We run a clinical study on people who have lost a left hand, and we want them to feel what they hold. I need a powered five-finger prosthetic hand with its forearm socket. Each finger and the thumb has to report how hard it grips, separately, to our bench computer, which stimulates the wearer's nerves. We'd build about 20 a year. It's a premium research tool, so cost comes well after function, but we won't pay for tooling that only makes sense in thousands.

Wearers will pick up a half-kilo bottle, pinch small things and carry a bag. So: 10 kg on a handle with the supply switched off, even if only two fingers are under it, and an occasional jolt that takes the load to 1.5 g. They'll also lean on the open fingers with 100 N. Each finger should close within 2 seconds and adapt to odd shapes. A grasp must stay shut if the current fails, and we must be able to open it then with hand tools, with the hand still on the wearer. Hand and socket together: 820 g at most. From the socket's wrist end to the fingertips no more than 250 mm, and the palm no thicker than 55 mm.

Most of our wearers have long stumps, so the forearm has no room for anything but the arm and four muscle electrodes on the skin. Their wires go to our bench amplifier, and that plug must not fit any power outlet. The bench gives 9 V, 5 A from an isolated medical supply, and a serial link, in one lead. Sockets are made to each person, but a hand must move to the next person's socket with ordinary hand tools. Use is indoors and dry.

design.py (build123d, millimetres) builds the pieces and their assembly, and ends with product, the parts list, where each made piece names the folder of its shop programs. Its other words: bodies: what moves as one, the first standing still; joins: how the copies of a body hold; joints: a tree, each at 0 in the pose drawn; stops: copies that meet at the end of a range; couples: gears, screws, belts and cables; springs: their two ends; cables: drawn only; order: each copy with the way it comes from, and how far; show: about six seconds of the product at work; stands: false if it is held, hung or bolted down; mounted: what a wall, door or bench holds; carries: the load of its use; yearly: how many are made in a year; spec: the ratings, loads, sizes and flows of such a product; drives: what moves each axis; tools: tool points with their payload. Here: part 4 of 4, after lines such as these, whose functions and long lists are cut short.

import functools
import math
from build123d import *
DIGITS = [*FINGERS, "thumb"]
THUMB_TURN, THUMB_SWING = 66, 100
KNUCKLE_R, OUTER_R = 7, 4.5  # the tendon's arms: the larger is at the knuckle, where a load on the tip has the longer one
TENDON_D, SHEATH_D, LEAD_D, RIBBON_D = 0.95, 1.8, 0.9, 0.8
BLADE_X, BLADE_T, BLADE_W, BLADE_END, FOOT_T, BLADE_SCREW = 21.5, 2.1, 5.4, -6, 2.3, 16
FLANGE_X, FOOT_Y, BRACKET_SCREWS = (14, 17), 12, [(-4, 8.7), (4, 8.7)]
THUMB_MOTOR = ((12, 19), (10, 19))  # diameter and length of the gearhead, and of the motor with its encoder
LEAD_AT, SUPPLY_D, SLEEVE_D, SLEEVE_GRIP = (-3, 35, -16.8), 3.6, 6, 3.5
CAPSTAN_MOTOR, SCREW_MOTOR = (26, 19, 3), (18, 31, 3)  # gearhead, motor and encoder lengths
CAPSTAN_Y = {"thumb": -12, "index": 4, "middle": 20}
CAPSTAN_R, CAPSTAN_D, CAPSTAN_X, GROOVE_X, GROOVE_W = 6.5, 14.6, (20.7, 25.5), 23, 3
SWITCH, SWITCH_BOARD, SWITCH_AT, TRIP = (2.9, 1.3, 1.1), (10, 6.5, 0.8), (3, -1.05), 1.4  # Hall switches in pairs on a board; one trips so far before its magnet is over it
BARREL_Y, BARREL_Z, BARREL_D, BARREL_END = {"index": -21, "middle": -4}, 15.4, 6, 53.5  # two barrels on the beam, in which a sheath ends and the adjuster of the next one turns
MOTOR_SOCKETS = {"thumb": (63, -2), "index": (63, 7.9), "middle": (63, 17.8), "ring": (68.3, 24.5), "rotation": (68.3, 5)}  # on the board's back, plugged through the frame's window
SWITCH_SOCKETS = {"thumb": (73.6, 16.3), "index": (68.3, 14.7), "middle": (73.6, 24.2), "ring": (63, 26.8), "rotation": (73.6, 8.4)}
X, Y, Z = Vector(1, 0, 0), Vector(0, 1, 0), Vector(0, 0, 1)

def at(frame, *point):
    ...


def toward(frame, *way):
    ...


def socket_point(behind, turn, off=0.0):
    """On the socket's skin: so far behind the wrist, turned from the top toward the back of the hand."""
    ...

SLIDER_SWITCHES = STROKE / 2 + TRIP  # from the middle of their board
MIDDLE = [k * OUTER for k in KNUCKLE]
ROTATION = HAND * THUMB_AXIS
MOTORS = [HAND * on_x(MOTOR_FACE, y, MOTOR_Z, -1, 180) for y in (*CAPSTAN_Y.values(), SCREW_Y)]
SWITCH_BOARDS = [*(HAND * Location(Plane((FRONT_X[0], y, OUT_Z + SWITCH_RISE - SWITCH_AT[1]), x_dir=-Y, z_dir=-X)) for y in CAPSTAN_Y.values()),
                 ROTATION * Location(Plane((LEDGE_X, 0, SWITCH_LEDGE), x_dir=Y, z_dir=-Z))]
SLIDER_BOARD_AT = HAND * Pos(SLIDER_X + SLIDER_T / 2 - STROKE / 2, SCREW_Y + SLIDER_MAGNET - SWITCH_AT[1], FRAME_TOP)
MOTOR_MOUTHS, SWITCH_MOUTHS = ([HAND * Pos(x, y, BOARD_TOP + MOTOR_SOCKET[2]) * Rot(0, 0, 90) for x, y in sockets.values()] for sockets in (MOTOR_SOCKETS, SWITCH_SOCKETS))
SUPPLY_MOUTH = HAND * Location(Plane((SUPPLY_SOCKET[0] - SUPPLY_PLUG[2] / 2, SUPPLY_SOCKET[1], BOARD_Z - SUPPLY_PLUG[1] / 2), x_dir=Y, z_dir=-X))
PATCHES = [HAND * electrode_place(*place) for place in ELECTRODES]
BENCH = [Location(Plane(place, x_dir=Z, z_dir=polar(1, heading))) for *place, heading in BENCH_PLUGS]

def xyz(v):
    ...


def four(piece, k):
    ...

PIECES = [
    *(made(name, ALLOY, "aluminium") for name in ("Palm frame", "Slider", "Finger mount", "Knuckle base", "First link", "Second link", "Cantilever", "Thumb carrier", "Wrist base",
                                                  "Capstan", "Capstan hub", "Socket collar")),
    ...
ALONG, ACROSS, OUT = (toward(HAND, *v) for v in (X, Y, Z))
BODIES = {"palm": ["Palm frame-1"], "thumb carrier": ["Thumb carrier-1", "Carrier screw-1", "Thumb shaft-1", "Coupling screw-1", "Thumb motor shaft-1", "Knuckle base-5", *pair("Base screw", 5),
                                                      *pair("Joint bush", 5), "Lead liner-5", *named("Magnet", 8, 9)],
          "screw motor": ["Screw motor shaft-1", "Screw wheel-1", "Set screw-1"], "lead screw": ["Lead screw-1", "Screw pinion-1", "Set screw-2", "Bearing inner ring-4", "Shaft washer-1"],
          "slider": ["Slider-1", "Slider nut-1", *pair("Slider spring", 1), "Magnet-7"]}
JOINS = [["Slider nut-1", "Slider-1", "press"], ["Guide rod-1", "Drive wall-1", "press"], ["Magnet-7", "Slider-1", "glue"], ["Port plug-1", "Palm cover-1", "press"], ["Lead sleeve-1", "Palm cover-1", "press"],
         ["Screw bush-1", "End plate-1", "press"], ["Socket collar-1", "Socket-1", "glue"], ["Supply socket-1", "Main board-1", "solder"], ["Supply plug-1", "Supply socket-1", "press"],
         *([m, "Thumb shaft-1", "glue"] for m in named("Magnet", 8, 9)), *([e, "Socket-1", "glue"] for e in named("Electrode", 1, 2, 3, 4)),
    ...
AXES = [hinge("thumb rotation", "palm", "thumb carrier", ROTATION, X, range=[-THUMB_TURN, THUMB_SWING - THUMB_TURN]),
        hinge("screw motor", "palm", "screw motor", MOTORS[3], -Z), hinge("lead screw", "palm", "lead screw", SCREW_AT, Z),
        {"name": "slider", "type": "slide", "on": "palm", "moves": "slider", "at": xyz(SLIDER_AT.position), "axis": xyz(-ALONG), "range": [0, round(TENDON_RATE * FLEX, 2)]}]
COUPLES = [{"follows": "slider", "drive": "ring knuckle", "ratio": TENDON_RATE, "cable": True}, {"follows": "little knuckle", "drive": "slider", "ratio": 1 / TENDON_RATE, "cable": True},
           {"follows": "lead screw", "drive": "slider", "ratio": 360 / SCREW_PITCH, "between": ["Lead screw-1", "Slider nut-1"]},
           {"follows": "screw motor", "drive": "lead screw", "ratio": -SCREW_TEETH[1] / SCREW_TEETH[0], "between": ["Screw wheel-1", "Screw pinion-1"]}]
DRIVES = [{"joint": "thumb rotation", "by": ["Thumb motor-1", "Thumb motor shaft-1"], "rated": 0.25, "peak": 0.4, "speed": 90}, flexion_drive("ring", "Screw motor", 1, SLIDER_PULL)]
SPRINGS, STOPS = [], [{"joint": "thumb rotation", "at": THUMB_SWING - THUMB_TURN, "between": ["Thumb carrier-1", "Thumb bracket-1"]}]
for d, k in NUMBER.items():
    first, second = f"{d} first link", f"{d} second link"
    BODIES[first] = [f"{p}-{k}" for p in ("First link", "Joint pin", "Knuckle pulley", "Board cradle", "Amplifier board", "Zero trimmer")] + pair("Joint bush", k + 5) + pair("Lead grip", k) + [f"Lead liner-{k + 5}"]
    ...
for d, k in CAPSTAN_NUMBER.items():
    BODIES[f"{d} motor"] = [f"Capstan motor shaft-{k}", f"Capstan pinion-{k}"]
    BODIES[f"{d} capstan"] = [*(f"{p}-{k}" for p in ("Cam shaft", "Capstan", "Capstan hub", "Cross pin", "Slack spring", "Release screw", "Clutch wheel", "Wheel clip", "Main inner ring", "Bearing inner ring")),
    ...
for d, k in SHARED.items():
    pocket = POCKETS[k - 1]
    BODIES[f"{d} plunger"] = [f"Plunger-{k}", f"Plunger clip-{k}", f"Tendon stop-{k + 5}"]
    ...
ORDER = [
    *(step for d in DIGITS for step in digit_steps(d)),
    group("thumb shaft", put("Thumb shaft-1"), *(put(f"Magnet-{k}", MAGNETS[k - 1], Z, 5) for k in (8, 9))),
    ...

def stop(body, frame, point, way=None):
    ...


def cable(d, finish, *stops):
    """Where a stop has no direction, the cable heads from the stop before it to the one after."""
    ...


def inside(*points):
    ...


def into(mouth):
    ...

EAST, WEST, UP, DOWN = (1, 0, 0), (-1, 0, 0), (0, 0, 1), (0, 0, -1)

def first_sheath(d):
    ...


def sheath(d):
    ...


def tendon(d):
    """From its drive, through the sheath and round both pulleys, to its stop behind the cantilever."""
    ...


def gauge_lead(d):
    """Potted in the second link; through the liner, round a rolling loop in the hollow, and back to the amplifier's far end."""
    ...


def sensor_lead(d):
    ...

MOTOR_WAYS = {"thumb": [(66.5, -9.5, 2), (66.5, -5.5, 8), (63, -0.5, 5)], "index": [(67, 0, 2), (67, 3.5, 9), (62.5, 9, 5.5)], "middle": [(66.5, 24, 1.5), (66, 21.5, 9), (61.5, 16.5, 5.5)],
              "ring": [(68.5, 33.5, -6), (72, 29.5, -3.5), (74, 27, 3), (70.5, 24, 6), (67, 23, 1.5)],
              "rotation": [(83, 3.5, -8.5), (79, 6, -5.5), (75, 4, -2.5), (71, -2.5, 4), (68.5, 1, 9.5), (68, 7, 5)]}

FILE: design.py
MOTOR_ENDS = [*(stop("palm", motor, (-2, side, -sum(CAPSTAN_MOTOR)), DOWN) for motor, side in zip(MOTORS, (-3, 3, -3))), stop("palm", MOTORS[3], (2, 2, -sum(SCREW_MOTOR)), DOWN),
              stop("palm", ROTATION, (FLANGE_X[1] + sum(length for _, length in THUMB_MOTOR), 0, 2), EAST)]


def motor_lead(d, start, mouth):
    return cable(RIBBON_D, "grey plastic", start, *inside(*MOTOR_WAYS[d]), into(mouth))


SWITCH_WAYS = {"thumb": [(51, -11.5, 14.5), (57, -5, 9.5), (64, 4, 12.5), (71, 12.5, 10), (73.5, 15.5, 2)], "index": [(51, 5.5, 16.5), (61.5, 11.5, 11), (67, 14, 2.5)],
               "middle": [(51, 20.5, 16.5), (64.5, 22, 11), (72.5, 23.5, 2.5)], "ring": [(51.5, 49.5, 6), (56.5, 45.5, 14.5), (60.5, 35.5, 17), (63, 28, 10.5), (63.5, 26.5, 1)],
               "rotation": [(50, -24.5, -10), (56.5, -20.5, -6.5), (61.5, -18.5, -4), (67.5, -14, -1), (72.5, -5.5, 3.5), (74, 2, 4), (74, 7, -0.5)]}


def switch_lead(d, board, x, way, mouth):
    """From the pads of a switch board to its own plug; those of the capstans go over the beam."""
    pads = Vector(x, 1.75, SWITCH_BOARD[2] + RIBBON_D / 2)
    over = [stop("palm", board, pads + Y * 1.3, way), stop("palm", board, pads + (0, 3.75, -2.45), DOWN)] if d in CAPSTAN_Y else []
    return cable(RIBBON_D, "grey plastic", stop("palm", board, pads, way), *over, *inside(*SWITCH_WAYS[d]), into(mouth))


SWITCH_LEADS = [*((board, 0, (0, 1, 0)) for board in SWITCH_BOARDS[:3]), (SLIDER_BOARD_AT, SLIDER_SWITCHES - SWITCH_AT[0], EAST), (SWITCH_BOARDS[3], 2, EAST)]


def table(*points):
    return [stop("palm", Pos(), p) for p in points]


def electrode_wire(k, colour, round_socket, over_table):
    """Leaves its patch, lies loose round the socket, and runs to the bench."""
    loose = [tuple(socket_point(*place)) for place in round_socket]
    return cable(1, colour, stop("palm", PATCHES[k], (0, 0, 0), UP), *inside(*loose), *table(*over_table), stop("palm", BENCH[1], (0, 0, 0), UP))


JACKET_END = (LEAD_AT[0] + 6, *LEAD_AT[1:], WEST)  # from here the supply lead's six cores lie side by side, in a loop of 55 mm
SERVICE_LOOP = [(11.5, 30.5, -17), (14, 18.5, -19.5), (9.5, 13.5, -17.5), (5.5, 19, -15.5), (8, 30.5, -16)]
RED, GREEN, BLACK = "#c0281e plastic", "#1f6a4a plastic", "black plastic"
ELECTRODE_WIRES = [(0, BLACK, [(140, 22, 5), (120, 55, 4)], [(68, 135, 50), (100, 170, 12), (130, 175, 4)]), (0, RED, [(152, 25, 6), (142, 62, 6)], [(75, 150, 55), (95, 175, 20), (128, 195, 12)]),
                   (1, RED, [(178, 80, 12)], [(82, 185, 55), (100, 190, 20), (125, 185, 6)]),
                   (1, GREEN, [(172, 88, 8)], [(78, 175, 45), (105, 180, 12), (140, 160, 3)]), (2, BLACK, [(180, -55, 6), (165, -10, 4), (168, 45, 5)], [(75, 182, 80), (105, 190, 25), (135, 178, 6)]),
                   (2, BLACK, [(172, -62, 5), (130, -15, 3), (138, 45, 4)], [(76, 175, 70), (108, 185, 18), (138, 170, 4)]),
                   (3, RED, [(88, -55, 5), (95, -5, 2), (125, 45, 4)], [(75, 155, 85), (100, 175, 35), (135, 175, 10)]), (3, BLACK, [(94, -58, 5), (103, -5, 2), (132, 45, 4)], [(72, 158, 75), (98, 178, 28), (130, 168, 5)]),
                   (3, GREEN, [(92, -60, 10), (62, -15, 3), (52, 50, 5)], [(65, 105, 65), (105, 150, 25), (135, 158, 5)])]

# Rails: 9 V from an isolated medical bench supply of 5 A, through the black lead, two contacts a pole, and a 2 A fuse; all motors closing at their limits draw 1.6 A. 5 V, 0.2 A, from the board's regulator.
# The bench supply's switch stops all drives, and a grasp stays locked. To open it without current, take the back cover off, with the hand in its socket. Then back each release screw out
# by five turns, with a 1.5 key from the fingers' side, and wind the lead screw back by its slot.
# Each motor has its own bridge on 9 V, which limits it to 0.23 A closing and 0.33 A opening (capstans), 0.74 A (screw, with a resettable fuse) or 0.15 A (thumb rotation).
# Both inputs of each bridge are pulled down, so that no motor runs while its controller is blank or in reset.
# Each motor's grey 6-way ribbon carries its two poles, 5 V, ground and two encoder channels to one of the three motor controllers.
# Each drive's two limit switches share a board, whose 4-way ribbon takes 5 V, ground and both outputs to the same controller.
# Each strain gauge has a 3-core lead to the amplifier in its first link, whose black 3-core lead brings 5 V and takes the signal to the master. The serial link shares the black supply lead.
# Both leads are three twisted cores without a jacket, AWG 32 and 0.42 over their insulation, as the JST SH contacts ask; those are crimped on after the lead is threaded.
# The electrodes are wired to the bench amplifier. Tendons are 7 x 19 stainless rope of 0.8 mm in nylon; their sheaths are flat steel coil lined with PTFE.
# A tendon breaks at 530 N, and at 450 N round the smaller pulley. When two fingers bear the handle it pulls 222 N, and 333 N at 1.5 g.
CABLES = [*(make(d) for make in (sheath, tendon, gauge_lead, sensor_lead) for d in DIGITS), *(cable(SHEATH_D, "steel", *first_sheath(d)) for d in BARREL_Y),
          *(motor_lead(*lead) for lead in zip(MOTOR_SOCKETS, MOTOR_ENDS, MOTOR_MOUTHS)),
          *(switch_lead(d, *start, mouth) for d, start, mouth in zip(SWITCH_SOCKETS, SWITCH_LEADS, SWITCH_MOUTHS)),
          cable(1.2, "black plastic", stop("palm", SUPPLY_MOUTH, (0, 0, 1.6), UP), *inside(*SERVICE_LOOP, JACKET_END)),
          cable(SUPPLY_D, "black rubber", *inside(JACKET_END, (LEAD_AT[0] - 12, *LEAD_AT[1:], WEST)),
                *table((-8, 60, 18), (25, 125, 3), (71, 182, 2), (103, 201, 2), (148, 221, 2)), stop("palm", BENCH[0], (0, 0, 0), UP)),
          *(electrode_wire(*wire) for wire in ELECTRODE_WIRES)]

FLEXORS = ["index knuckle", "middle knuckle", "ring knuckle", "thumb knuckle"]
CARRIED, HANDLE_ARM = 100, 20  # newtons on a handle, and its centre from the joints' pins
CARRY_PULL = round(CARRIED / 2 * HANDLE_ARM / OUTER_R)

product = {
    "name": "Sensory-feedback prosthetic hand",
    "yearly": 20,
    "pieces": {name: entry for piece in PIECES for name, entry in piece.items()},
    "bodies": BODIES, "joins": JOINS, "joints": AXES, "stops": STOPS, "couples": COUPLES, "springs": SPRINGS, "drives": DRIVES, "cables": CABLES, "order": ORDER,
    "tools": [{"on": "Soft tip-2", "at": xyz(at(MIDDLE[1], 46, 0, -13)), "payload_kg": 0.5}],
    # The wearer's forearm holds the socket
    "stands": False, "mounted": ["Socket-1"],
    "carries": [{"on": four("Second link", 1), "newtons": CARRIED, "way": xyz(way)} for way in (ALONG, OUT)],
    "show": [{"move": {"index knuckle": 57, "thumb knuckle": 28}, "seconds": 1}, {"move": {"thumb rotation": -THUMB_TURN, "index knuckle": 0, "thumb knuckle": 0}, "seconds": 1},
             {"move": {"ring knuckle": 85}, "seconds": 1}, {"move": {"thumb rotation": THUMB_SWING - THUMB_TURN, "ring knuckle": 0}, "seconds": 1},
             {"move": dict(zip(FLEXORS, (56, 58, 60, 24))), "seconds": 1}, {"move": dict.fromkeys([*FLEXORS, "thumb rotation"], 0), "seconds": 1}],
    "spec": {"grams": 820, "volts": 9, "watts": 45,
             "loads": [{"on": "Cantilever-2", "newtons": CARRY_PULL, "way": xyz(toward(MIDDLE[1], *WEST)), "at": xyz(at(MIDDLE[1], BLADE_X + BLADE_T, 0, -OUTER_R))},
                       {"joint": "middle capstan", "newton_metres": round(CARRY_PULL * CAPSTAN_R / 1000, 2)}]},
}
